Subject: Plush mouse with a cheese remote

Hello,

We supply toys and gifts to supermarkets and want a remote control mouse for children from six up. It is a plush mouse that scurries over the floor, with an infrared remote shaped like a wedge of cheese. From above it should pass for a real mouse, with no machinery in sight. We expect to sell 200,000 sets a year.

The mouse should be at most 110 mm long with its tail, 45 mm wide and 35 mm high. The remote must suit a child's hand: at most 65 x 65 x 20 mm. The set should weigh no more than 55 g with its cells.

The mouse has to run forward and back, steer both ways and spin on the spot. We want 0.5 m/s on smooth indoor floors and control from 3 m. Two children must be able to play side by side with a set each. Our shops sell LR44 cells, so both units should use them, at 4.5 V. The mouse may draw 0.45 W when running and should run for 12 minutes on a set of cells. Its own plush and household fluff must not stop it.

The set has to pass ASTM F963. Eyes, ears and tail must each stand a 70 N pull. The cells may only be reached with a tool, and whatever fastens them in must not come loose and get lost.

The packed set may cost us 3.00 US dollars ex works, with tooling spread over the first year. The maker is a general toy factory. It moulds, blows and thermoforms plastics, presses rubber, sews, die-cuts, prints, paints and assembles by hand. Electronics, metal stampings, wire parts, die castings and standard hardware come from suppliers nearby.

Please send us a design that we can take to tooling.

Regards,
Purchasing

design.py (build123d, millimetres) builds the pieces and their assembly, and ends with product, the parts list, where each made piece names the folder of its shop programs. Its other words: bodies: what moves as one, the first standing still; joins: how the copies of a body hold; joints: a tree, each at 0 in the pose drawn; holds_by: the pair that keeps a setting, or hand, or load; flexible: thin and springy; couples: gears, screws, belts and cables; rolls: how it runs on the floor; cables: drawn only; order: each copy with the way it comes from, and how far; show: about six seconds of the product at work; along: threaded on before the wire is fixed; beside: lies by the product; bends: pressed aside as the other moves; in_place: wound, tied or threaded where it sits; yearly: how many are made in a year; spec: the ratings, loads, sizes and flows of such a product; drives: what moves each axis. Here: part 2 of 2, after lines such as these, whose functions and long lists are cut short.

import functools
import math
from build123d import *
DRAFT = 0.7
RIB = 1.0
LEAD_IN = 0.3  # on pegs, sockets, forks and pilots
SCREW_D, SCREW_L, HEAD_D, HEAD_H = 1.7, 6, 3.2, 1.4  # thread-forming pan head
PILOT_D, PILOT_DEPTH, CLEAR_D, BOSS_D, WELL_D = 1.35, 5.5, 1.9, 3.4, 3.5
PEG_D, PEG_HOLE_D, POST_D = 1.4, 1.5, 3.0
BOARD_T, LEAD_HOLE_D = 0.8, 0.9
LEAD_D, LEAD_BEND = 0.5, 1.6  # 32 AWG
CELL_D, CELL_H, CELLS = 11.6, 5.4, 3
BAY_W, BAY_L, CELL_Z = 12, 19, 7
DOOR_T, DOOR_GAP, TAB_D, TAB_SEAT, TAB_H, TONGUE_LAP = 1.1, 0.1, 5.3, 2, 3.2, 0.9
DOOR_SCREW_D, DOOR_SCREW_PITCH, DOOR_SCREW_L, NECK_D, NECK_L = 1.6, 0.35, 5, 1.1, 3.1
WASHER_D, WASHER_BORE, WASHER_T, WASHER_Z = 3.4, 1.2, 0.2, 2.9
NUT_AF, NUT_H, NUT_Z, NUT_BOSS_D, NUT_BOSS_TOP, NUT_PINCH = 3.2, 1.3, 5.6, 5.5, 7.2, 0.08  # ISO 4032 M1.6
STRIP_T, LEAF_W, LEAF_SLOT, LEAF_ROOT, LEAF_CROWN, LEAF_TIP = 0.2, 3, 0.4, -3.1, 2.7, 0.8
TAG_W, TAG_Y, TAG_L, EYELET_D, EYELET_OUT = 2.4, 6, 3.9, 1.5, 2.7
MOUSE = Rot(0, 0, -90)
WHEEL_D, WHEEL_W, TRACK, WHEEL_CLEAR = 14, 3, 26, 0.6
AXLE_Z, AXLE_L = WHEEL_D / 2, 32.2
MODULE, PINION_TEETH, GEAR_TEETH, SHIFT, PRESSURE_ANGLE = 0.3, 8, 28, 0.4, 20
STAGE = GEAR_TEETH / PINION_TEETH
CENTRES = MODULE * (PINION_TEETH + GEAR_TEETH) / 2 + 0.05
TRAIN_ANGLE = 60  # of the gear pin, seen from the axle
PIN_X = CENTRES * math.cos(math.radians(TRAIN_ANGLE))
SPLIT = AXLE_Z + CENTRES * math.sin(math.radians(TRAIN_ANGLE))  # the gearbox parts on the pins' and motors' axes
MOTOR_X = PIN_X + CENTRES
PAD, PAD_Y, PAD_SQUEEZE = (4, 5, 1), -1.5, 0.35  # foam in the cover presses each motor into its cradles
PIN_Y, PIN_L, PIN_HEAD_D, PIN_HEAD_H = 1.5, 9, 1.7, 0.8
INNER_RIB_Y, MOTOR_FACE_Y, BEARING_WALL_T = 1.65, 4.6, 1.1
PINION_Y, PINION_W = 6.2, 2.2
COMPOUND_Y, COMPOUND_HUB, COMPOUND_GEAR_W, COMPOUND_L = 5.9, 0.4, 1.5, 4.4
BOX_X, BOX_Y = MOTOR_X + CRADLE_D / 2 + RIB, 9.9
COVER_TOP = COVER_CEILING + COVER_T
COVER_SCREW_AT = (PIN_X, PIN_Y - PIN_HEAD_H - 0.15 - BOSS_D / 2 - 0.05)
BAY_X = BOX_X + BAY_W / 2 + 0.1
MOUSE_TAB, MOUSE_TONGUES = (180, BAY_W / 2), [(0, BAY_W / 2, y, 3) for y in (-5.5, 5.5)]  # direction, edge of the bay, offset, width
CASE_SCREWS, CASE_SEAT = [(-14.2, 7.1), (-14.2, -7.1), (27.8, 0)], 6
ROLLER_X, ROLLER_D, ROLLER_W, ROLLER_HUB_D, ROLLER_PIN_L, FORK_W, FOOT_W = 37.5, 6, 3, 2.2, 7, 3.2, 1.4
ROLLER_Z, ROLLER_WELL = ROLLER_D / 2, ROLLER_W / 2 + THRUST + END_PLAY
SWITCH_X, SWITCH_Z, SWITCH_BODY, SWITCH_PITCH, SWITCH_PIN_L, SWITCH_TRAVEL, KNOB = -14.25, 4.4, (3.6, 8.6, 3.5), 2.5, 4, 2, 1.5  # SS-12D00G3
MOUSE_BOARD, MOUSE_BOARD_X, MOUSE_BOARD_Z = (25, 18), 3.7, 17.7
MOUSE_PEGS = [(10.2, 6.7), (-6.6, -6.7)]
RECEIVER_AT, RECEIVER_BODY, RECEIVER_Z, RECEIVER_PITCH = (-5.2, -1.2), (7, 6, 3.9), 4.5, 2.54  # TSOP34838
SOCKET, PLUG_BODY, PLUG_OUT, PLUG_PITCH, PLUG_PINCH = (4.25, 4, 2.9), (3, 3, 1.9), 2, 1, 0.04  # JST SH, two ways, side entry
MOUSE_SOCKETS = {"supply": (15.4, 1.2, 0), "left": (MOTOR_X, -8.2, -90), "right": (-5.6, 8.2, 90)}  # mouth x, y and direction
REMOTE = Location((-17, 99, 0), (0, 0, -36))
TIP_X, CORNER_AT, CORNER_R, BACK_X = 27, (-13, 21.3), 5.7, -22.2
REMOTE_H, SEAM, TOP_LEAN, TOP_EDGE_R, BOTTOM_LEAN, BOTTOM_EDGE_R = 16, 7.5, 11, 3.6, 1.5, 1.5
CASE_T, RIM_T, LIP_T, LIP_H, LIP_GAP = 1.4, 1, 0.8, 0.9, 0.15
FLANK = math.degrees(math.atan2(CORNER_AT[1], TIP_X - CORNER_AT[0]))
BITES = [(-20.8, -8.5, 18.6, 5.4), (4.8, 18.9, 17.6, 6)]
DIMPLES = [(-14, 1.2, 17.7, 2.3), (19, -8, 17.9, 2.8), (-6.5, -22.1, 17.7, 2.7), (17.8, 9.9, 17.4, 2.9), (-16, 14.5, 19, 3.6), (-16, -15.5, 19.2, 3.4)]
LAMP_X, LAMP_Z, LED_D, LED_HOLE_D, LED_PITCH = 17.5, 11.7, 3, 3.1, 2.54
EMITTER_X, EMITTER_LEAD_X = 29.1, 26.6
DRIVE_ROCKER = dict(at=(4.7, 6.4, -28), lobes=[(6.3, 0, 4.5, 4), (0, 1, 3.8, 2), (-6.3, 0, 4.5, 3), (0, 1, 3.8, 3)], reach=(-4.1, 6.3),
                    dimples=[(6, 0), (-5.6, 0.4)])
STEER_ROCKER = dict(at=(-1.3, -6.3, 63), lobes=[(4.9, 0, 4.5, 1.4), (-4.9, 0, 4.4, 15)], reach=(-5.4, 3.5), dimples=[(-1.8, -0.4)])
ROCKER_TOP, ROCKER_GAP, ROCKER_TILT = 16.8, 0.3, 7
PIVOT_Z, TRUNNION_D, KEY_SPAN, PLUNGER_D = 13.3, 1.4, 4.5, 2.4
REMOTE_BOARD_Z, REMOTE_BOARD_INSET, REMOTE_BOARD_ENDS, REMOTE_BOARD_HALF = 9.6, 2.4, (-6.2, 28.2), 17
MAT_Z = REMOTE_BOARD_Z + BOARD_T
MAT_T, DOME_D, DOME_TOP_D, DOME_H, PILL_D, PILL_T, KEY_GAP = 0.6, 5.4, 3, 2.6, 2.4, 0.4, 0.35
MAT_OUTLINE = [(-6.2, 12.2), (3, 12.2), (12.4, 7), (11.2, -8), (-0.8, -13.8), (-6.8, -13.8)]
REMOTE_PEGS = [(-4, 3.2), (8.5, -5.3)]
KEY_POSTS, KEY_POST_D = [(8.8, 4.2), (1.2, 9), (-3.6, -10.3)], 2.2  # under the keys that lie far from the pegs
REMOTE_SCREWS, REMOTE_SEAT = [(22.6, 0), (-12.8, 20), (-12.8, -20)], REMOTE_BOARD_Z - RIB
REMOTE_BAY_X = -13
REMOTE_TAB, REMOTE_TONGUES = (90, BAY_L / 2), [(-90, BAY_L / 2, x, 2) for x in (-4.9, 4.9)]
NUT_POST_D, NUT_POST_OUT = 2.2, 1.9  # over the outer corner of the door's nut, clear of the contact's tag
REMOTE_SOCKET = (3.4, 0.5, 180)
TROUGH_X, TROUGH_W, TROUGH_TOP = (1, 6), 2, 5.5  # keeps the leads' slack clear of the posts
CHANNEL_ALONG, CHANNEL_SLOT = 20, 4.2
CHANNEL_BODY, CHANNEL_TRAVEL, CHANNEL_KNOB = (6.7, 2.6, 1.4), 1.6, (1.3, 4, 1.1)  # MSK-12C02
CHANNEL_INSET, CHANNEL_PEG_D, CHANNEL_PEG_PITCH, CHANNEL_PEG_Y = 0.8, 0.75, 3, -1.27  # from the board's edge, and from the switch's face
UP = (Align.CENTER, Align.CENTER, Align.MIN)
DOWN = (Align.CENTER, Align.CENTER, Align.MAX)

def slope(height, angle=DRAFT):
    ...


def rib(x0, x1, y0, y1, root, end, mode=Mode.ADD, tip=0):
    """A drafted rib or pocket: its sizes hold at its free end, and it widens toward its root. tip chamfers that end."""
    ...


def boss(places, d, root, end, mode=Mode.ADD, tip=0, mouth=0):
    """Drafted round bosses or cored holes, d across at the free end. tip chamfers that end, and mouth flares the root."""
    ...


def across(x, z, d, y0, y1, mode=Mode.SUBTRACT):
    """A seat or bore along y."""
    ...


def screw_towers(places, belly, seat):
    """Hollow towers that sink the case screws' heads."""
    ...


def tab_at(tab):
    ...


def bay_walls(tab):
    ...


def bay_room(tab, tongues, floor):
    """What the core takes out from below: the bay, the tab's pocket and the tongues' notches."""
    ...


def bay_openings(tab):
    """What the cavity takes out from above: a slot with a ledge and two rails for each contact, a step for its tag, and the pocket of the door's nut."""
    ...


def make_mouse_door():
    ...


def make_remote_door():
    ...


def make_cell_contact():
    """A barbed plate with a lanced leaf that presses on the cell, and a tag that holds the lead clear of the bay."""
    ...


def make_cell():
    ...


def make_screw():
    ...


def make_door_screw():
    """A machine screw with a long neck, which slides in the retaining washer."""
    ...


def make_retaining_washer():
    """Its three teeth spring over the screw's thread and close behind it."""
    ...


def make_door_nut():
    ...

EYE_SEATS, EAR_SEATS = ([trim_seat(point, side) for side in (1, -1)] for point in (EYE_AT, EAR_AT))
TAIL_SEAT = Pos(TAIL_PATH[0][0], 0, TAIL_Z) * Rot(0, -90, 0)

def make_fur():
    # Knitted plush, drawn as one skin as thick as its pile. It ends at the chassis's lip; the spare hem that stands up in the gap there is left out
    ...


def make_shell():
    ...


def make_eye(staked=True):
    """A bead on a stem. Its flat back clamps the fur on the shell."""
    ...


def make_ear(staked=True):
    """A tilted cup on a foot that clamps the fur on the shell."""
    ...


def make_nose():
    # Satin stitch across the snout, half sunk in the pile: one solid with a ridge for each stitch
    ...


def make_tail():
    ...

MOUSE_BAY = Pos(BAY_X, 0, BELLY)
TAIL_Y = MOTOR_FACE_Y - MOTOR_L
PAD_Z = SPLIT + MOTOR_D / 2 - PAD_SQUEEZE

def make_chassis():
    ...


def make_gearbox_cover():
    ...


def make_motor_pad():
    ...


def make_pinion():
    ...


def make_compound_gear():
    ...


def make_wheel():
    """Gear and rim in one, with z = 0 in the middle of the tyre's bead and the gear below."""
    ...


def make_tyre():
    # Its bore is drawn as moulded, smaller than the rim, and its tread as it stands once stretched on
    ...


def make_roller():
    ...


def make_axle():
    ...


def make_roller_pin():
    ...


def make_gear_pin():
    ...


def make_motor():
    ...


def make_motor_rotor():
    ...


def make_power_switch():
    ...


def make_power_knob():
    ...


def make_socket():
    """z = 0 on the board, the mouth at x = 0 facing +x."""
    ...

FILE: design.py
def make_plug():
    depth, width, height = PLUG_BODY
    with BuildPart() as p:
        with Locations((PLUG_OUT, 0, 0.5)):
            Box(depth + PLUG_OUT, width + PLUG_PINCH, height, align=(Align.MAX, Align.CENTER, Align.MIN))
        with Locations((PLUG_OUT, 0, 0.05)):
            Box(PLUG_OUT - 0.4, SOCKET[1], SOCKET[2] - 0.1, align=(Align.MAX, Align.CENTER, Align.MIN))  # grip
        with Locations((0, 0, 2.4)):
            Box(2.6, 0.9, 0.2, align=(Align.MAX, Align.CENTER, Align.MIN))  # key
    return p.part


def bent_leads(corners, places):
    """Square leads of 0.5 along a path in the xz plane, one at each y."""
    for y in places:
        for (x0, z0), (x1, z1) in zip(corners, corners[1:]):
            with Locations(((x0 + x1) / 2, y, (z0 + z1) / 2)):
                Box(abs(x1 - x0) + 0.5, 0.5, abs(z1 - z0) + 0.5)


def make_receiver():
    """It lies on its bent leads and looks up; the origin is the middle lead's hole on top of the board."""
    length, _, height = RECEIVER_BODY
    with BuildPart() as p:
        with Locations((1.5, 0, RECEIVER_Z - 1)):
            Box(*RECEIVER_BODY, align=(Align.MIN, Align.CENTER, Align.MIN))
        with Locations((1.5 + length * 0.6, 0, RECEIVER_Z - 1 + height - 0.3)):
            Sphere(2)
        bent_leads([(0, -BOARD_T - 0.5), (0, RECEIVER_Z), (2, RECEIVER_Z)], (-RECEIVER_PITCH, 0, RECEIVER_PITCH))
    return p.part


def led_body():
    """3 mm package, flange on z = 0."""
    with BuildPart() as p:
        Cylinder(LED_D / 2, 5.2, align=UP)
        fillet(p.edges().sort_by(Axis.Z)[-1], LED_D / 2 - 0.05)
        Cylinder(1.9, 1, align=UP)
    return p.part


def make_lamp():
    with BuildPart() as p:
        add(led_body())
        with GridLocations(LED_PITCH, 0, 2, 1):
            Box(0.5, 0.5, 4, align=DOWN)
    return p.part


def make_emitter():
    with BuildPart() as p:
        add(led_body(), rotation=(0, 90, 0))
        bent_leads([(0, 0), (EMITTER_LEAD_X - EMITTER_X, 0), (EMITTER_LEAD_X - EMITTER_X, MAT_Z + 0.5 - SEAM)], (-LED_PITCH / 2, LED_PITCH / 2))
    return p.part


def make_channel_switch():
    """Under the board at z = 0, its face on y = 0."""
    with BuildPart() as p:
        Box(*CHANNEL_BODY, align=(Align.CENTER, Align.MAX, Align.MAX))
        with Locations((0, CHANNEL_PEG_Y)), GridLocations(CHANNEL_PEG_PITCH, 0, 2, 1):
            Cylinder(CHANNEL_PEG_D / 2, 0.5, align=UP)
        with Locations((0, 0, -0.1)):
            Box(CHANNEL_KNOB[0] + CHANNEL_TRAVEL, 1, CHANNEL_KNOB[2] + 0.1, align=(Align.CENTER, Align.MAX, Align.MAX), mode=Mode.SUBTRACT)
    return p.part


def make_channel_knob():
    with BuildPart() as p:
        with Locations((0, -0.95, -0.15)):
            Box(CHANNEL_KNOB[0], CHANNEL_KNOB[1] + 0.95, CHANNEL_KNOB[2], align=(Align.CENTER, Align.MIN, Align.MAX))
    return p.part


RECEIVER_HOLES = [(RECEIVER_AT[0], RECEIVER_AT[1] + k * RECEIVER_PITCH) for k in (1, 0, -1)]  # 1 OUT, 2 GND, 3 VS: from left to right, seen on the lens
LAMP_HOLES = [(LAMP_X, k * LED_PITCH / 2) for k in (-1, 1)]
EMITTER_HOLES = [(EMITTER_LEAD_X, k * LED_PITCH / 2) for k in (-1, 1)]


def make_mouse_board():
    with BuildPart() as p:
        with BuildSketch():
            with Locations((MOUSE_BOARD_X, 0)):
                RectangleRounded(*MOUSE_BOARD, 1)
            for places, d in ((MOUSE_PEGS, PEG_HOLE_D), (RECEIVER_HOLES, LEAD_HOLE_D)):
                with Locations(*places):
                    Circle(d / 2, mode=Mode.SUBTRACT)
        extrude(amount=BOARD_T)
    return p.part


def make_remote_board():
    back, front = REMOTE_BOARD_ENDS
    with BuildPart() as p:
        with BuildSketch() as outline:
            add(wedge(REMOTE_BOARD_INSET))
            with Locations((back, 0)):
                Rectangle(front - back, 2 * REMOTE_BOARD_HALF, align=(Align.MIN, Align.CENTER), mode=Mode.INTERSECT)
            fillet(outline.vertices().group_by(Axis.X)[0], 1)
            for places, d in ((REMOTE_PEGS, PEG_HOLE_D), (REMOTE_SCREWS[:1], CLEAR_D), (LAMP_HOLES + EMITTER_HOLES + CHANNEL_HOLES, LEAD_HOLE_D)):
                with Locations(*places):
                    Circle(d / 2, mode=Mode.SUBTRACT)
        extrude(amount=BOARD_T)
    return p.part


# ---------------------------------------------------------------- remote
REMOTE_BAY = Pos(REMOTE_BAY_X, 0, 0)
ROCKERS = (DRIVE_ROCKER, STEER_ROCKER)
CHANNEL = Pos(TIP_X, 0, REMOTE_BOARD_Z) * Rot(0, 0, -FLANK) * Pos(-CHANNEL_ALONG, CORNER_R - REMOTE_BOARD_INSET - CHANNEL_INSET)
CHANNEL_HOLES = [tuple((CHANNEL * Pos(side * CHANNEL_PEG_PITCH / 2, CHANNEL_PEG_Y)).position)[:2] for side in (1, -1)]


def pivot(rocker):
    x, y, way = rocker["at"]
    return Location((x, y, PIVOT_Z), (0, 0, way))


KEYS = [tuple((pivot(rocker) * Pos(side * KEY_SPAN, 0)).position)[:2] for rocker in ROCKERS for side in (1, -1)]


def wedge(inset):
    """The outline at the seam, drawn in by inset: two straight flanks, a bowed back and three round corners."""
    x, y = CORNER_AT
    with BuildSketch() as outline:
        with BuildLine():
            Polyline((x, y), (TIP_X, 0), (x, -y))
            ThreePointArc((x, -y), (BACK_X + CORNER_R, 0), (x, y))
        make_face()
        offset(amount=CORNER_R - inset)
    return outline.sketch


def upper_body(inset):
    """The top half's outside, or with inset the room in it."""
    with BuildPart() as p:
        extrude(Pos(0, 0, SEAM) * wedge(inset), REMOTE_H - SEAM - inset, dir=(0, 0, 1), taper=TOP_LEAN)
        fillet(p.faces().sort_by(Axis.Z)[-1].edges(), TOP_EDGE_R - inset)
    return p.part


def lower_body(inset, floor):
    """The bottom half's outside, or with inset and floor the room in it."""
    with BuildPart() as p:
        loft([Pos(0, 0, floor) * wedge(inset + slope(SEAM - floor, BOTTOM_LEAN)), Pos(0, 0, SEAM) * wedge(inset)], ruled=True)
        fillet(p.faces().sort_by(Axis.Z)[0].edges(), max(BOTTOM_EDGE_R - inset, 0.5))
    return p.part


def balls(holes, grow, mode):
    for x, y, z, r in holes:
        with Locations((x, y, z)):
            Sphere(r + grow, rotation=(90, 0, 0), mode=mode)


def lobed(rocker, grow):
    """A rocker's outline: round lobes, each running into the next through a hollow arc."""
    lobes = [(Vector(x, y), r + grow, blend - grow) for x, y, r, blend in rocker["lobes"]]
    hollows = []
    for (a, ra, blend), (b, rb, _) in zip(lobes, lobes[1:] + lobes[:1]):
        span = (b - a).length
        angle = math.degrees(math.acos(((ra + blend) ** 2 + span ** 2 - (rb + blend) ** 2) / (2 * (ra + blend) * span)))
        centre = a + (b - a).normalized().rotate(Axis.Z, -angle) * (ra + blend)
        hollows.append((a + (centre - a).normalized() * ra, b + (centre - b).normalized() * rb, blend))
    with BuildSketch() as outline:
        with BuildLine():
            for (start, end, blend), (following, _, _) in zip(hollows, hollows[1:] + hollows[:1]):
                waist = RadiusArc(start, end, blend)
                TangentArc(end, following, tangent=waist % 1)
        make_face()
    return outline.sketch


def top_openings():
    """What passes through the top half from above."""
    with BuildPart() as p:
        for rocker in ROCKERS:
            extrude(pivot(rocker) * Pos(0, 0, -2) * lobed(rocker, ROCKER_GAP), 6)
        boss([(LAMP_X, 0)], LED_HOLE_D, REMOTE_H - 3, REMOTE_H + 1)
    return p.part


def emitter_hole(mode=Mode.SUBTRACT):
    with Locations((TIP_X + CORNER_R, 0, SEAM)):
        Cylinder(LED_HOLE_D / 2, 5, rotation=(0, 90, 0), mode=mode)


def channel_slot(mode=Mode.SUBTRACT):
    with Locations(CHANNEL):
        Box(CHANNEL_SLOT, 5, REMOTE_BOARD_Z - SEAM, align=(Align.CENTER, Align.MIN, Align.MAX), mode=mode)


def make_remote_top():
    ceiling = REMOTE_H - CASE_T
    with BuildPart() as room:
        add(upper_body(CASE_T))
        balls(BITES, CASE_T - 0.2, Mode.SUBTRACT)
        boss(REMOTE_SCREWS[:1], BOSS_D, ceiling, MAT_Z, Mode.SUBTRACT)
        boss(REMOTE_SCREWS[1:], BOSS_D, ceiling, REMOTE_BOARD_Z, Mode.SUBTRACT)
        boss(REMOTE_PEGS, POST_D - 0.4, ceiling, MAT_Z + MAT_T - 0.05, Mode.SUBTRACT)
        boss(REMOTE_PEGS, PEG_D - 0.05, MAT_Z + MAT_T, REMOTE_BOARD_Z - 1, Mode.SUBTRACT, tip=LEAD_IN)
        for rocker in ROCKERS:  # a forked bearing at each trunnion
            with Locations(pivot(rocker)), Locations(*[(0, y - math.copysign(0.5, y), -0.6) for y in rocker["reach"]]):
                Box(TRUNNION_D + 2 * RIB - 0.1, 2.4, 2, align=UP, mode=Mode.SUBTRACT)
    with BuildPart() as p:
        add(upper_body(0))
        chamfer(p.faces().sort_by(Axis.Z)[0].edges(), 0.15)
        balls(BITES + DIMPLES, 0, Mode.SUBTRACT)
        add(room.part, mode=Mode.SUBTRACT)
        extrude(Pos(0, 0, SEAM) * wedge(RIM_T), LIP_H + 0.2, dir=(0, 0, 1), taper=TOP_LEAN, mode=Mode.SUBTRACT)
        boss([tuple((REMOTE_BAY * tab_at(REMOTE_TAB) * Pos(NUT_POST_OUT, 0)).position)[:2]], NUT_POST_D, ceiling, NUT_BOSS_TOP + LIP_GAP)
        add(top_openings(), mode=Mode.SUBTRACT)
        for rocker in ROCKERS:
            with BuildSketch(Plane(pivot(rocker) * Pos(0, rocker["reach"][1] + 0.1) * Rot(90, 0, 0))):
                with Locations((0, -0.5)):
                    SlotCenterToCenter(1, TRUNNION_D + 0.1, rotation=90)
            extrude(amount=rocker["reach"][1] - rocker["reach"][0] + 0.9, mode=Mode.SUBTRACT)
        boss(REMOTE_SCREWS, PILOT_D - 0.1, REMOTE_BOARD_Z, REMOTE_BOARD_Z + PILOT_DEPTH, Mode.SUBTRACT)
        emitter_hole()
        channel_slot()
    return p.part


def make_remote_bottom():
    with BuildPart() as bay:  # its rear corners lean in with the top's wall
        add(lower_body(0, 0))
        add(upper_body(CASE_T + LIP_GAP))
        add(REMOTE_BAY * bay_walls(REMOTE_TAB), mode=Mode.INTERSECT)
    with BuildPart() as p:
        add(lower_body(0, 0))
        chamfer(p.faces().sort_by(Axis.Z)[-1].edges(), 0.15)
        extrude(Pos(0, 0, SEAM) * wedge(RIM_T + LIP_GAP), LIP_H, dir=(0, 0, 1), taper=TOP_LEAN)
        with Locations(CHANNEL * Pos(0, 0, SEAM + 0.5 - REMOTE_BOARD_Z)):
            Box(CHANNEL_BODY[0] + 1, 5, 1, align=(Align.CENTER, Align.MIN, Align.MIN), mode=Mode.SUBTRACT)
        # Inside and underside
        add(lower_body(RIM_T + LIP_T + 0.1, CASE_T), mode=Mode.SUBTRACT)
        extrude(Pos(0, 0, SEAM) * wedge(RIM_T + LIP_T + 0.1), LIP_H, dir=(0, 0, 1), mode=Mode.SUBTRACT)
        add(bay.part)
        screw_towers(REMOTE_SCREWS, 0, REMOTE_SEAT)
        boss(REMOTE_PEGS, POST_D, CASE_T, REMOTE_BOARD_Z)
        boss(KEY_POSTS, KEY_POST_D, CASE_T, REMOTE_BOARD_Z)
        rib(REMOTE_SCREWS[0][0] + WELL_D / 2 + 0.3, EMITTER_X - 0.15, -0.6, 0.6, CASE_T, SEAM + 1)  # backs the emitter against a knock
        x, y = REMOTE_PEGS[0]
        rib(REMOTE_BAY_X, x, y - POST_D / 2 + 0.2, y + POST_D / 2 - 0.2, CASE_T, REMOTE_BOARD_Z - 0.1)  # ties this post to the bay
        with BuildSketch(Plane.XY.offset(CASE_T)):  # and the bay to the back
            add(wedge(CASE_T / 2))
            with Locations((REMOTE_BAY_X, 0)):
                Rectangle(BAY_W, BAY_L + RIB, align=(Align.MAX, Align.CENTER), mode=Mode.INTERSECT)
        extrude(amount=SEAM - CASE_T, taper=DRAFT)
        for side in (1, -1):
            y = REMOTE_SOCKET[1] + side * TROUGH_W / 2
            rib(*TROUGH_X, y, y + side * RIB, CASE_T, TROUGH_TOP, tip=LEAD_IN)
        boss(REMOTE_PEGS, PEG_HOLE_D - 0.1, REMOTE_BOARD_Z, CASE_T, Mode.SUBTRACT, mouth=LEAD_IN)
        add(REMOTE_BAY * bay_room(REMOTE_TAB, REMOTE_TONGUES, CASE_T), mode=Mode.SUBTRACT)
        add(REMOTE_BAY * bay_openings(REMOTE_TAB), mode=Mode.SUBTRACT)
        emitter_hole()
    return p.part


def rocker_cap(rocker):
    """Its origin is on the pivot. The trunnions keep it in the case, the keel rolls on the key mat, and the plungers press the domes."""
    top, keel = ROCKER_TOP - PIVOT_Z, PIVOT_Z - MAT_Z - MAT_T
    with BuildPart() as p:
        extrude(lobed(rocker, 0), top, taper=3)
        fillet(p.faces().sort_by(Axis.Z)[-1].edges(), 0.6)
        balls([(x, y, top + 2, 2.35) for x, y in rocker["dimples"]], 0, Mode.SUBTRACT)
        # Underside
        extrude(lobed(rocker, -RIB - 0.15), top - RIB - 0.2, mode=Mode.SUBTRACT)
        boss([(KEY_SPAN, 0), (-KEY_SPAN, 0)], PLUNGER_D, top - RIB, MAT_Z + DOME_H - PIVOT_Z - 0.05)
        across(0, 0, TRUNNION_D, *rocker["reach"], Mode.ADD)
        rib(-TRUNNION_D / 2, TRUNNION_D / 2, rocker["reach"][0] + 2, rocker["reach"][1] - 2, top - RIB, 0)
        with BuildSketch(Plane.XZ):
            Circle(keel)
            Rectangle(RIB, keel, align=(Align.CENTER, Align.MAX), mode=Mode.INTERSECT)
        extrude(amount=2, both=True)
    return p.part


def make_drive_rocker():
    return rocker_cap(DRIVE_ROCKER)


def make_steering_rocker():
    return rocker_cap(STEER_ROCKER)


def dome_hollow():
    """The room under one key: a thin cone round the stub that carries the pill."""
    with BuildPart() as p:
        with BuildSketch(Plane.XZ):
            Polygon((0, 0), (DOME_D / 2 - 0.4, 0), (DOME_D / 2 - 0.4, MAT_T - 0.2), (PILL_D / 2 + 0.1, DOME_H - 1.1), (PILL_D / 2, DOME_H - 1.1),
                    (PILL_D / 2, KEY_GAP + PILL_T), (0, KEY_GAP + PILL_T), align=None)
        revolve(axis=Axis.Z)
    return p.part


def make_key_mat():
    with BuildPart() as p:
        with BuildSketch() as outline:
            Polygon(*MAT_OUTLINE[::-1], align=None)
            fillet(outline.vertices(), 2)
            with Locations(*REMOTE_PEGS):
                Circle(PEG_D / 2, mode=Mode.SUBTRACT)
        extrude(amount=MAT_T)
        with Locations(*[(x, y, MAT_T) for x, y in KEYS]):
            Cone(DOME_D / 2, DOME_TOP_D / 2, DOME_H - MAT_T - 0.7, align=UP)
            Cylinder(DOME_TOP_D / 2, DOME_H - MAT_T, align=UP)
        with Locations(*KEYS):
            add(dome_hollow(), mode=Mode.SUBTRACT)
    return p.part


def make_carbon_pill():
    with BuildPart() as p:
        Cylinder(PILL_D / 2, PILL_T, align=UP)
    return p.part


# ---------------------------------------------------------------- places
TRAINS = (MOUSE, MOUSE * Rot(0, 0, 180))  # left, right
BAYS = (MOUSE * MOUSE_BAY, REMOTE * REMOTE_BAY)
TABS = [bay * tab_at(tab) for bay, tab in zip(BAYS, (MOUSE_TAB, REMOTE_TAB))]
SOCKETS = [MOUSE * Location((x, y, MOUSE_BOARD_Z + BOARD_T), (0, 0, way)) for x, y, way in MOUSE_SOCKETS.values()]
SOCKETS.append(REMOTE * Location((*REMOTE_SOCKET[:2], REMOTE_BOARD_Z), (0, 0, REMOTE_SOCKET[2])) * Rot(180, 0, 0))
WHEEL_PHASE = TRAIN_ANGLE + 180 / GEAR_TEETH
COMPOUND_PHASE = TRAIN_ANGLE + 180
PINION_PHASE = 180 + 180 / PINION_TEETH - STAGE * COMPOUND_PHASE


def shaft(x, y, z, phase=0):
    """A round piece with its z along +y, and its first tooth raised by phase from +x."""
    return Pos(x, y, z) * Rot(-90, 0, 0) * Rot(0, 0, -phase)


if __name__ == "__main__":
    wheel, tyre, compound, gear_pin, pinion = make_wheel(), make_tyre(), make_compound_gear(), make_gear_pin(), make_pinion()
    motor, rotor, pad, socket, plug, pill = make_motor(), make_motor_rotor(), make_motor_pad(), make_socket(), make_plug(), make_carbon_pill()
    contact, cell, case_screw, door_screw, bead, ear = make_cell_contact(), make_cell(), make_screw(), make_door_screw(), make_eye(), make_ear()
    washer, nut = make_retaining_washer(), make_door_nut()
    assembly = Compound(children=[
        MOUSE * make_chassis(),  # Chassis-1
        MOUSE * make_gearbox_cover(),  # Gearbox cover-1
        MOUSE * make_shell(),  # Dome shell-1
        MOUSE * make_fur(),  # Fur cover-1
        *[MOUSE * seat * bead for seat in EYE_SEATS],  # Eye
        *[MOUSE * seat * ear for seat in EAR_SEATS],  # Ear
        MOUSE * make_nose(),  # Nose stitching-1
        MOUSE * make_tail(),  # Tail-1
        MOUSE * shaft(0, 0, AXLE_Z) * make_axle(),  # Axle-1
        *[train * shaft(0, TRACK / 2, AXLE_Z, WHEEL_PHASE) * wheel for train in TRAINS],  # Wheel
        *[train * shaft(0, TRACK / 2, AXLE_Z) * tyre for train in TRAINS],  # Tyre
        *[train * shaft(PIN_X, PIN_Y, SPLIT) * gear_pin for train in TRAINS],  # Gear pin
        *[train * shaft(PIN_X, COMPOUND_Y, SPLIT, COMPOUND_PHASE) * compound for train in TRAINS],  # Compound gear
        *[train * shaft(MOTOR_X, PINION_Y, SPLIT, PINION_PHASE) * pinion for train in TRAINS],  # Pinion
        *[train * shaft(MOTOR_X, MOTOR_FACE_Y, SPLIT) * motor for train in TRAINS],  # Motor
        *[train * shaft(MOTOR_X, MOTOR_FACE_Y, SPLIT) * rotor for train in TRAINS],  # Motor rotor
        *[train * Pos(MOTOR_X, PAD_Y, PAD_Z) * pad for train in TRAINS],  # Motor pad
        MOUSE * shaft(ROLLER_X, 0, ROLLER_Z) * make_roller(),  # Nose roller-1
        MOUSE * shaft(ROLLER_X, 0, ROLLER_Z) * make_roller_pin(),  # Roller pin-1
        MOUSE * Pos(SWITCH_X, 0, SWITCH_Z) * make_power_switch(),  # Power switch-1
        MOUSE * Pos(SWITCH_X, SWITCH_TRAVEL / 2, SWITCH_Z) * make_power_knob(),  # Power knob-1
        MOUSE * Pos(0, 0, MOUSE_BOARD_Z) * make_mouse_board(),  # Mouse board-1
        MOUSE * Pos(*RECEIVER_AT, MOUSE_BOARD_Z + BOARD_T) * make_receiver(),  # Infrared receiver-1
        *[place * socket for place in SOCKETS],  # Socket
        *[place * plug for place in SOCKETS],  # Plug
        *[bay * Rot(0, 0, end) * Pos(0, BAY_L / 2, CELL_Z) * Rot(90 - DRAFT, 0, 0) * contact for bay in BAYS for end in (0, 180)],  # Cell contact
        *[bay * shaft(0, (k - CELLS / 2) * CELL_H, CELL_Z) * cell for bay in BAYS for k in range(CELLS)],  # Cell
        BAYS[0] * make_mouse_door(),  # Mouse cell door-1
        BAYS[1] * make_remote_door(),  # Remote cell door-1
        *[tab * Pos(0, 0, TAB_SEAT) * Rot(180, 0, 0) * door_screw for tab in TABS],  # Door screw
        *[tab * Pos(0, 0, WASHER_Z) * washer for tab in TABS],  # Retaining washer
        *[tab * Pos(0, 0, NUT_Z) * nut for tab in TABS],  # Door nut
        MOUSE * Pos(*COVER_SCREW_AT, COVER_TOP) * case_screw,  # Screw-1
        *[MOUSE * Pos(x, y, CASE_SEAT) * Rot(180, 0, 0) * case_screw for x, y in CASE_SCREWS],  # Screw
        *[REMOTE * Pos(x, y, REMOTE_SEAT) * Rot(180, 0, 0) * case_screw for x, y in REMOTE_SCREWS],  # Screw
        REMOTE * make_remote_top(),  # Remote top-1
        REMOTE * make_remote_bottom(),  # Remote bottom-1
        REMOTE * pivot(DRIVE_ROCKER) * make_drive_rocker(),  # Drive rocker-1
        REMOTE * pivot(STEER_ROCKER) * make_steering_rocker(),  # Steering rocker-1
        REMOTE * Pos(0, 0, MAT_Z) * make_key_mat(),  # Key mat-1
        *[REMOTE * Pos(x, y, MAT_Z + KEY_GAP) * pill for x, y in KEYS],  # Carbon pill
        REMOTE * Pos(0, 0, REMOTE_BOARD_Z) * make_remote_board(),  # Remote board-1
        REMOTE * Pos(LAMP_X, 0, LAMP_Z) * Rot(0, 0, 90) * make_lamp(),  # Red lamp-1
        REMOTE * Pos(EMITTER_X, 0, SEAM) * make_emitter(),  # Infrared emitter-1
        REMOTE * CHANNEL * make_channel_switch(),  # Channel switch-1
        REMOTE * CHANNEL * Pos(CHANNEL_TRAVEL / 2, 0) * make_channel_knob(),  # Channel knob-1
    ])

# ---------------------------------------------------------------- leads
def xyz(place, x=0, y=0, z=0):
    return [round(v, 3) for v in (place * Pos(x, y, z)).position]


def way(place, x, y, z):
    return [round(b - a, 3) for a, b in zip(xyz(place), xyz(place, x, y, z))]


def lead(colour, *corners):
    """A wire along straight runs, bent round each corner."""
    points = [Vector(*corner) for corner in corners]
    headings = [(b - a).normalized() for a, b in zip(points, points[1:])]
    stations = [(points[0], headings[0])]
    for corner, before, after in zip(points[1:], headings, headings[1:]):
        reach = LEAD_BEND * math.tan(math.radians(before.get_angle(after)) / 2)
        stations += [(corner - before * reach, before), (corner + after * reach, after)]
    stations.append((points[-1], headings[-1]))
    return {"d": LEAD_D, "finish": colour + " plastic", "through": [["frame", list(at), list(heading)] for at, heading in stations]}


def in_mouse(*corners):
    return [xyz(MOUSE, *corner) for corner in corners]


def into_plug(socket, pole, run):
    """The last corner and the end of a lead; pole 1 or -1 is the plug's way."""
    return [xyz(SOCKETS[socket], PLUG_OUT + out, pole * PLUG_PITCH / 2, SOCKET[2] / 2) for out in (run, 0)]


def eyelet(bay, end):
    """On the rim of a contact's eyelet; end -1 is the cells' plus."""
    return xyz(BAYS[bay], (EYELET_D + TAG_W) / 4, end * (BAY_L / 2 + EYELET_OUT), CELL_Z + TAG_Y - STRIP_T / 2)


def motor_lead(side, pole):
    """It leaves the gearbox and rises to its plug in a loop, away from the wheel."""
    x, out = MOTOR_X + pole * PLUG_PITCH / 2, BOX_Y + LEAD_BEND + 0.4 - pole * 0.3
    loop = [(x, TAIL_Y, SPLIT), (x, -out, SPLIT), (BOX_X + 1.8 + pole * 0.4, -BOX_Y - 1.1, SPLIT), (BOX_X - 0.5, -BOX_Y - 1.1, COVER_TOP + 0.5)]
    return lead("red" if pole > 0 else "blue", *(xyz(TRAINS[side], *corner) for corner in loop), *into_plug(1 + side, pole, 2.6))


UNDER_BOARD, SWITCH_PIN_Z, SUPPLY_LOOP = COVER_TOP + 1.1, SWITCH_Z + SWITCH_BODY[2] + SWITCH_PIN_L, 6.5
SUPPLY_TURN_X = MOUSE_SOCKETS["supply"][0] + PLUG_OUT + SUPPLY_LOOP

def remote_lead(end):
    """It runs down beside the bay, and its slack lies folded in the trough, so that the halves can lie side by side while it is plugged in."""
    y, low, plug_z = REMOTE_SOCKET[1] + end * PLUG_PITCH / 2, CASE_T + LEAD_D / 2, REMOTE_BOARD_Z - SOCKET[2] / 2
    tag_y, middle = end * (BAY_L / 2 + EYELET_OUT), (low + plug_z) / 2
    down, beside = REMOTE_BAY_X + 4.4, REMOTE_BAY_X + BAY_W / 2 + RIB + 0.65
    corners = [(down, tag_y, CELL_Z + TAG_Y + LEAD_D / 2), (down, tag_y, low), (beside, tag_y, low), (beside, end * 6, low), (-1, end * 6, low), (-1, y, low),
               (16, y, low), (16, y, middle), (-0.6, y, middle)]
    return lead("red" if end < 0 else "black", eyelet(1, end), *(xyz(REMOTE, *corner) for corner in corners), *into_plug(3, end, 2))


SHELL_SCREWS, HANDSET_SCREWS = ["Screw-2", "Screw-3", "Screw-4"], ["Screw-5", "Screw-6", "Screw-7"]
PILLS = [f"Carbon pill-{k}" for k in (1, 2, 3, 4)]
SIDES = (("left", 1, 1), ("right", 2, -1))  # name, copy, sign of x
ABOVE, BELOW, LEFT = [0, 0, 1], [0, 0, -1], way(MOUSE, 0, 1, 0)
MOTOR_RATED, MOTOR_STALL, MOTOR_RPM, GEAR_EFFICIENCY = 0.00004, 0.00012, 9800, 0.75  # N m and rpm on what the loaded cells give: 3.6 V running, 2.9 V stalled
RATIO = STAGE ** 2
TOY_PULL = 70  # N, ASTM F963
YELLOW, WHITE = "#fbc531 plastic", "#e9e9ec plastic"
MOTOR_NAME = "coreless brushed motor 0612, 4.5 V 0.2 W, 32 ohm, knurled 0.8 shaft"
POWER_SWITCH, CHANNEL_SWITCH = "slide switch SS-12D00G3, 0.3 A", "side slide switch MSK-12C02, 4 knob, 50 mA"


def made(name, material, finish, **more):
    return {name: {"folder": name.lower().replace(" ", "_"), "material": material, "finish": finish, **more}}


def roll_in(copy, train):
    """A compound gear meets its motor's pinion from the side, and rolls down its teeth into the forks."""
    mesh = train * Pos(PIN_X + CENTRES * STAGE / (STAGE + 1), 0, SPLIT - 0.5)
    return {"put": [copy], "turn": {"at": xyz(mesh), "axis": way(mesh, 0, 1, 0), "angle": 16}, "path": [way(mesh, -0.6, 0, 0.3), [0, 0, 10]]}


def swing_in(copy, bay, tongue, floor):
    """A door hooks its tongue first, then swings shut."""
    hook = BAYS[bay] * Rot(0, 0, tongue[0]) * Pos(tongue[1] + RIB + 0.2, 0, floor)
    return {"put": [copy], "turn": {"at": xyz(hook), "axis": way(hook, 0, -1, 0), "angle": 14}, "path": [way(hook, -1.6, 0, -0.4), [0, 0, -8]]}


product = {
    "name": "Plush infrared toy mouse with cheese remote",
    "yearly": 200000,
    "pieces": {
        **made("Chassis", "ABS", WHITE), **made("Gearbox cover", "ABS", WHITE), **made("Dome shell", "ABS", WHITE), **made("Mouse cell door", "ABS", WHITE),
        **made("Fur cover", "fabric", "#a6a8bd fabric"),
        **made("Eye", "ABS", "#08080a plastic", set=True), **made("Tail", "TPU", "#f1f1ee plastic"),
        **made("Ear", "TPU", "#f6d3e2 plastic", set=True),
        **made("Wheel", "acetal (POM)", "white plastic"), **made("Compound gear", "PA6", "#efe8d2 plastic"), **made("Pinion", "acetal (POM)", "white plastic"),
        **made("Nose roller", "acetal (POM)", "white plastic"), **made("Tyre", "silicone", "#55565a rubber"), **made("Motor pad", "foam", "black foam"),
        **made("Axle", "stainless steel 304", "stainless steel"), **made("Gear pin", "stainless steel 304", "stainless steel"),
        **made("Roller pin", "stainless steel 304", "stainless steel"),
        **made("Cell contact", "spring steel", "nickel", flexible=True),  # the leaf is bent LEAF_FREE further than it sits
        **made("Mouse board", "FR4", "#1d6b35 plastic"), **made("Remote board", "FR4", "#1d6b35 plastic"),
        **made("Remote top", "ABS", YELLOW), **made("Remote bottom", "ABS", YELLOW), **made("Remote cell door", "ABS", YELLOW),
        **made("Drive rocker", "ABS", YELLOW), **made("Steering rocker", "ABS", YELLOW), **made("Key mat", "silicone", "#d8d8d4 rubber"),
        "Nose stitching": {"bought": "polyester embroidery thread, satin stitch", "material": "fabric", "finish": "#f0a0b8 fabric", "grams": 0.02},
        "Motor": {"bought": MOTOR_NAME, "material": "steel", "finish": "nickel", "grams": 1.4},
        "Motor rotor": {"bought": MOTOR_NAME, "material": "steel", "finish": "stainless steel", "grams": 0.05},
        "Cell": {"bought": "LR44 alkaline button cell 1.5 V 130 mAh", "material": "steel", "finish": "nickel", "grams": 2},
        "Screw": {"bought": f"TAPPING {SCREW_D}x{SCREW_L}"},
        "Door screw": {"bought": "captive pan head screw M1.6 x 5, necked", "material": "steel", "finish": "nickel", "grams": 0.12,
                       "threads": [{"male": True, "d": DOOR_SCREW_D, "pitch": DOOR_SCREW_PITCH, "from": [0, 0, -NECK_L], "to": [0, 0, -DOOR_SCREW_L]}]},
        "Retaining washer": {"bought": "push-on retaining washer for M1.6 captive screws", "material": "spring steel", "finish": "blackened steel", "grams": 0.01, "flexible": True},
        "Door nut": {"bought": "ISO4032 M1.6"},
        "Power switch": {"bought": POWER_SWITCH, "material": "steel", "finish": "nickel", "grams": 0.25},
        "Power knob": {"bought": POWER_SWITCH, "material": "PA6", "finish": "black plastic", "grams": 0.02},
        "Channel switch": {"bought": CHANNEL_SWITCH, "material": "steel", "finish": "#202020 paint", "grams": 0.07},
        "Channel knob": {"bought": CHANNEL_SWITCH, "material": "PA6", "finish": "#f3e6c0 plastic", "grams": 0.01},
        "Infrared receiver": {"bought": "infrared receiver module TSOP34838, 38 kHz, 2.5 to 5.5 V", "material": "epoxy", "finish": "black plastic", "grams": 0.3},
        "Infrared emitter": {"bought": "infrared LED 3 mm, 940 nm, 100 mA", "material": "epoxy", "finish": "clear", "grams": 0.1},
        "Red lamp": {"bought": "LED 3", "finish": "#a01010 plastic"},
        "Carbon pill": {"bought": "conductive carbon contact pill 2.4 x 0.4", "material": "silicone", "finish": "black rubber", "grams": 0.003},
        "Socket": {"bought": "JST SH socket SM02B-SRSS-TB, 1 A", "material": "PA6", "finish": "#efe8d2 plastic", "grams": 0.06},
        "Plug": {"bought": "JST SH plug SHR-02V-S-B, 1 A", "material": "PA6", "finish": "white plastic", "grams": 0.03},
    },
    "bodies": {
        "frame": ["Chassis-1"],
        **{f"{side} wheel": [f"Wheel-{k}", f"Tyre-{k}"] for side, k, _ in SIDES},
        **{f"{side} gear": [f"Compound gear-{k}"] for side, k, _ in SIDES},
        **{f"{side} rotor": [f"Motor rotor-{k}", f"Pinion-{k}"] for side, k, _ in SIDES},
        "roller": ["Nose roller-1"], "power knob": ["Power knob-1"],
        "drive rocker": ["Drive rocker-1"], "steering rocker": ["Steering rocker-1"], "channel knob": ["Channel knob-1"],
    },
    "joins": [
        ["Fur cover-1", "Dome shell-1", "glue"], ["Nose stitching-1", "Fur cover-1", "sew"],
        *[[f"{trim}-{k}", "Dome shell-1", "stake"] for trim in ("Eye", "Ear") for k in (1, 2)], *[[f"Motor pad-{k}", "Gearbox cover-1", "glue"] for k in (1, 2)],
        *[[f"Tyre-{k}", f"Wheel-{k}", "press"] for k in (1, 2)],
        *[[f"Pinion-{k}", f"Motor rotor-{k}", "press"] for k in (1, 2)],
        *[[f"Cell contact-{k}", "Chassis-1" if k < 3 else "Remote bottom-1", "press"] for k in (1, 2, 3, 4)],
        ["Door nut-1", "Chassis-1", "press"], ["Door nut-2", "Remote bottom-1", "press"],
        ["Retaining washer-1", "Mouse cell door-1", "press"], ["Retaining washer-2", "Remote cell door-1", "press"],
        *[[copy, "Mouse board-1", "solder"] for copy in ("Infrared receiver-1", "Socket-1", "Socket-2", "Socket-3")],
        *[[copy, "Remote board-1", "solder"] for copy in ("Red lamp-1", "Infrared emitter-1", "Channel switch-1", "Socket-4")],
        *[[f"Plug-{k}", f"Socket-{k}", "press"] for k in (1, 2, 3, 4)], *[[pill, "Key mat-1", "overmould"] for pill in PILLS],
    ],
    "joints": [
        *[{"name": f"{side} {part}", "type": "hinge", "on": "frame", "moves": f"{side} {part}", "at": xyz(MOUSE, sign * x, sign * y, z), "axis": LEFT}
          for side, _, sign in SIDES for part, x, y, z in (("wheel", 0, TRACK / 2, AXLE_Z), ("gear", PIN_X, COMPOUND_Y + 2, SPLIT), ("rotor", MOTOR_X, MOTOR_FACE_Y, SPLIT))],
        {"name": "roller", "type": "hinge", "on": "frame", "moves": "roller", "at": xyz(MOUSE, ROLLER_X, 0, ROLLER_Z), "axis": LEFT},
        {"name": "power", "type": "slide", "on": "frame", "moves": "power knob", "at": xyz(MOUSE, SWITCH_X, 0, SWITCH_Z), "axis": way(MOUSE, 0, -1, 0), "range": [0, SWITCH_TRAVEL]},
        *[{"name": name, "type": "hinge", "on": "frame", "moves": name, "at": xyz(REMOTE * pivot(rocker)), "axis": way(REMOTE * pivot(rocker), 0, 1, 0),
           "range": [-ROCKER_TILT, ROCKER_TILT], "holds_by": ["Key mat-1", name.capitalize() + "-1"]} for name, rocker in zip(("drive rocker", "steering rocker"), ROCKERS)],
        {"name": "channel", "type": "slide", "on": "frame", "moves": "channel knob", "at": xyz(REMOTE * CHANNEL), "axis": way(REMOTE * CHANNEL, -1, 0, 0),
         "range": [0, CHANNEL_TRAVEL]},
    ],
    "couples": [couple for side, k, _ in SIDES for couple in (
        {"follows": f"{side} gear", "drive": f"{side} wheel", "ratio": -STAGE, "between": [f"Compound gear-{k}", f"Wheel-{k}"]},
        {"follows": f"{side} rotor", "drive": f"{side} gear", "ratio": -STAGE, "between": [f"Pinion-{k}", f"Compound gear-{k}"]})],
    "drives": [{"joint": f"{side} wheel", "by": [f"Motor-{k}", f"Motor rotor-{k}"], "rated": MOTOR_RATED * RATIO * GEAR_EFFICIENCY,
                "peak": MOTOR_STALL * RATIO * GEAR_EFFICIENCY, "speed": MOTOR_RPM * 6 / RATIO, "brake": False} for side, k, _ in SIDES],
    "rolls": {"along": way(MOUSE, 1, 0, 0), "wheels": [["left wheel", "Tyre-1"], ["right wheel", "Tyre-2"], ["roller", "Nose roller-1"]]},
    "bends": [["Key mat-1", "Drive rocker-1"], ["Key mat-1", "Steering rocker-1"]],
    "beside": ["Remote bottom-1"],
    # Mouse rail: three LR44, 4.5 V behind their own 9 ohm; 3 mA idle, 100 mA running, 0.18 A with both motors stalled. Plugs bear 1 A, the switch 0.3 A.
    #   plus contact - lead 1 - power switch - lead 2 - J1.1 - Q1, which blocks reversed cells; minus contact - lead 3 - J1.2
    #   left motor (50 mA, 90 mA stalled): bridge U2, DRV8837, 1.8 A, by J2 and leads 4 and 5; right motor: bridge U3 by J3 and leads 6 and 7
    #   no brakes or encoders; the power switch cuts the drives, and U1 stops them when the keys are let go, and shorts a motor for 0.1 s before it reverses it
    # Logic rail: from the mouse rail through D1, held by C6, 220 uF; 1.5 mA. A start on cells of 1.3 V pulls the mouse rail to 2.5 V, and this one stays over 2.7 V
    #   infrared receiver U4 (2.5 V at least): on the board, fed through R1 and C5, to input PA1 of U1, ATtiny202, which steers both bridges
    # Remote rail: three LR44, 4.5 V; asleep between keys, 25 mA sending, in pulses of 80 mA. Contacts - leads 8 and 9 - J1 - Q2, which blocks reversed cells
    #   keys SW1 to SW4 and channel switch SW5: on the board, to inputs of U1, ATtiny202; emitter D1 and lamp D2: switched by Q1, BC817
    # Neither rail has a fuse: shorted, the cells give 0.5 A, which the 32 AWG leads bear
    # The mouse keeps to the first channel that it hears after it is switched on; the two controllers' code is left out
    "cables": [
        lead("red", eyelet(0, -1), *in_mouse((BAY_X, -BAY_L / 2 - EYELET_OUT, UNDER_BOARD), (11, 2.2, UNDER_BOARD), (-9, 2.2, UNDER_BOARD),
                                             (SWITCH_X, 0, UNDER_BOARD), (SWITCH_X, 0, SWITCH_PIN_Z))),
        lead("red", *in_mouse((SWITCH_X, SWITCH_PITCH, SWITCH_PIN_Z), (SWITCH_X, SWITCH_PITCH, UNDER_BOARD), (-9, 3.2, UNDER_BOARD), (13, 3.2, UNDER_BOARD),
                              (SUPPLY_TURN_X, -3, UNDER_BOARD)), *into_plug(0, -1, SUPPLY_LOOP)),
        lead("black", eyelet(0, 1), *in_mouse((BAY_X, BAY_L / 2 + EYELET_OUT, UNDER_BOARD), (SUPPLY_TURN_X, 7, UNDER_BOARD)), *into_plug(0, 1, SUPPLY_LOOP)),
        *[motor_lead(side, pole) for side in (0, 1) for pole in (1, -1)],
        remote_lead(1), remote_lead(-1),
    ],
    # Motors, contacts and switch come with their leads and plugs, soldered on the bench; that step and the greasing are left out
    "order": [
        {"put": ["Chassis-1"]},
        {"put": ["Door nut-1"], "from": ABOVE, "travel": 10},
        {"group": "roller", "steps": [{"put": ["Roller pin-1"]}, {"put": ["Nose roller-1"], "from": LEFT, "travel": 7}]},
        {"put": ["@roller"], "from": ABOVE, "travel": 10},
        {"put": ["Power switch-1", "Power knob-1"], "from": ABOVE, "travel": 15},
        *[step for side, k, sign in SIDES for step in (
            {"group": f"{side} wheel", "steps": [{"put": [f"Wheel-{k}"]}, {"put": [f"Tyre-{k}"], "from": way(MOUSE, 0, sign, 0), "travel": 5}]},
            {"group": f"{side} gear", "steps": [{"put": [f"Gear pin-{k}"]}, {"put": [f"Compound gear-{k}"], "from": way(MOUSE, 0, sign, 0), "travel": 7}]},
            {"group": f"{side} motor", "steps": [{"put": [f"Motor-{k}", f"Motor rotor-{k}"]}, {"put": [f"Pinion-{k}"], "from": way(MOUSE, 0, sign, 0), "travel": 4}]})],
        {"group": "axle", "steps": [{"put": ["Axle-1"]}, *[{"put": [f"@{side} wheel"], "from": way(MOUSE, 0, sign, 0), "travel": 10} for side, _, sign in SIDES]]},
        {"put": ["@axle"], "from": ABOVE, "travel": 18},
        *[{"put": [f"@{side} motor"], "from": ABOVE, "travel": 10} for side, _, _ in SIDES],
        *[roll_in(f"@{side} gear", train) for (side, _, _), train in zip(SIDES, TRAINS)],
        {"group": "cover", "steps": [{"put": ["Gearbox cover-1"]}, {"put": ["Motor pad-1", "Motor pad-2"], "from": BELOW, "travel": 9}]},
        {"put": ["@cover"], "from": ABOVE, "travel": 12},
        {"put": ["Screw-1"], "from": ABOVE, "travel": 8},
        {"put": ["Cell contact-1", "Cell contact-2"], "from": ABOVE, "travel": 14},
        {"group": "mouse board", "steps": [{"put": ["Mouse board-1"]}, {"put": ["Socket-1", "Socket-2", "Socket-3"], "from": ABOVE, "travel": 4},
                                           {"put": ["Infrared receiver-1"], "from": ABOVE, "travel": 6}]},
        {"put": ["@mouse board"], "from": ABOVE, "travel": 6},
        *[{"put": [f"Plug-{k + 1}"], "from": way(SOCKETS[k], 1, 0, 0), "travel": 5} for k in range(3)],
        {"group": "fur", "steps": [{"put": ["Fur cover-1"]}, {"put": ["Nose stitching-1"], "in_place": "threaded"}]},
        {"group": "coat", "steps": [{"put": ["Dome shell-1"]}, {"put": ["@fur"], "from": ABOVE, "travel": 32},
                                    *[{"put": [copy], "from": way(MOUSE * seat, 0, 0, 1), "travel": 9} for copy, seat in zip(("Eye-1", "Eye-2", "Ear-1", "Ear-2"), EYE_SEATS + EAR_SEATS)],
                                    {"put": ["Tail-1"], "from": way(MOUSE, 1, 0, 0), "travel": 32}]},
        {"put": ["@coat"], "from": ABOVE, "travel": 30},
        {"put": SHELL_SCREWS, "from": BELOW, "travel": 12},
        *[{"put": [f"Cell-{k}"], "from": BELOW, "travel": 15} for k in (1, 3, 2)],
        *[{"group": f"{unit} door", "steps": [{"put": [f"{unit.capitalize()} cell door-1"]}, {"put": [f"Retaining washer-{k}"], "from": ABOVE, "travel": 3}]}
          for k, unit in enumerate(("mouse", "remote"), 1)],
        swing_in("@mouse door", 0, MOUSE_TONGUES[0], RIB),
        {"put": ["Door screw-1"], "from": BELOW, "travel": 8},
        {"group": "key mat", "steps": [{"put": ["Key mat-1"]}, {"put": PILLS, "from": BELOW, "travel": 3}]},
        {"group": "remote board", "steps": [{"put": ["Remote board-1"]}, {"put": ["Socket-4"], "from": BELOW, "travel": 4},
                                            {"put": ["Channel switch-1", "Channel knob-1"], "from": BELOW, "travel": 4}, {"put": ["Red lamp-1"], "from": ABOVE, "travel": 5},
                                            {"put": ["Infrared emitter-1"], "from": BELOW, "travel": 5}]},
        {"group": "remote bottom", "steps": [{"put": ["Remote bottom-1"]}, {"put": ["Door nut-2"], "from": ABOVE, "travel": 10},
                                             {"put": ["Cell contact-3", "Cell contact-4"], "from": ABOVE, "travel": 14}]},
        {"group": "remote", "steps": [
            {"put": ["Remote top-1"]}, {"put": ["Drive rocker-1", "Steering rocker-1"], "from": BELOW, "travel": 12},
            {"put": ["@key mat"], "from": BELOW, "travel": 10}, {"put": ["@remote board"], "from": BELOW, "travel": 12},
            {"put": ["Plug-4"], "from": way(SOCKETS[3], 1, 0, 0), "travel": 4},
            {"put": ["@remote bottom"], "from": BELOW, "travel": 12}, {"put": HANDSET_SCREWS, "from": BELOW, "travel": 15},
            *[{"put": [f"Cell-{k}"], "from": BELOW, "travel": 15} for k in (4, 6, 5)],
            swing_in("@remote door", 1, REMOTE_TONGUES[0], CASE_T), {"put": ["Door screw-2"], "from": BELOW, "travel": 8}]},
        {"put": ["@remote"], "from": ABOVE, "travel": 20},
    ],
    "show": [
        {"move": {"drive rocker": ROCKER_TILT}, "seconds": 0.3}, {"light": True, "seconds": 0.1}, {"move": {"roll": 70}, "seconds": 1.5},
        {"move": {"drive rocker": -ROCKER_TILT}, "seconds": 0.3}, {"move": {"roll": 0}, "seconds": 1.5},
        {"move": {"drive rocker": ROCKER_TILT, "steering rocker": ROCKER_TILT}, "seconds": 0.3},
        {"move": {"roll": 40, "steering rocker": -ROCKER_TILT}, "seconds": 1.5},
        {"move": {"drive rocker": 0, "steering rocker": 0}, "seconds": 0.3}, {"light": False, "seconds": 0.2},
    ],
    "spec": {"grams": 47, "volts": 4.5, "watts": 0.45, "run_hours": 0.2,
             "loads": [{"on": "Tail-1", "newtons": TOY_PULL, "way": way(MOUSE, -1, 0, 0), "at": xyz(MOUSE * TAIL_SEAT)},
                       *[{"on": copy, "newtons": TOY_PULL, "way": way(MOUSE * seat, 0, 0, 1), "at": xyz(MOUSE * seat)} for copy, seat in (("Eye-1", EYE_SEATS[0]), ("Ear-1", EAR_SEATS[0]))]]},
}
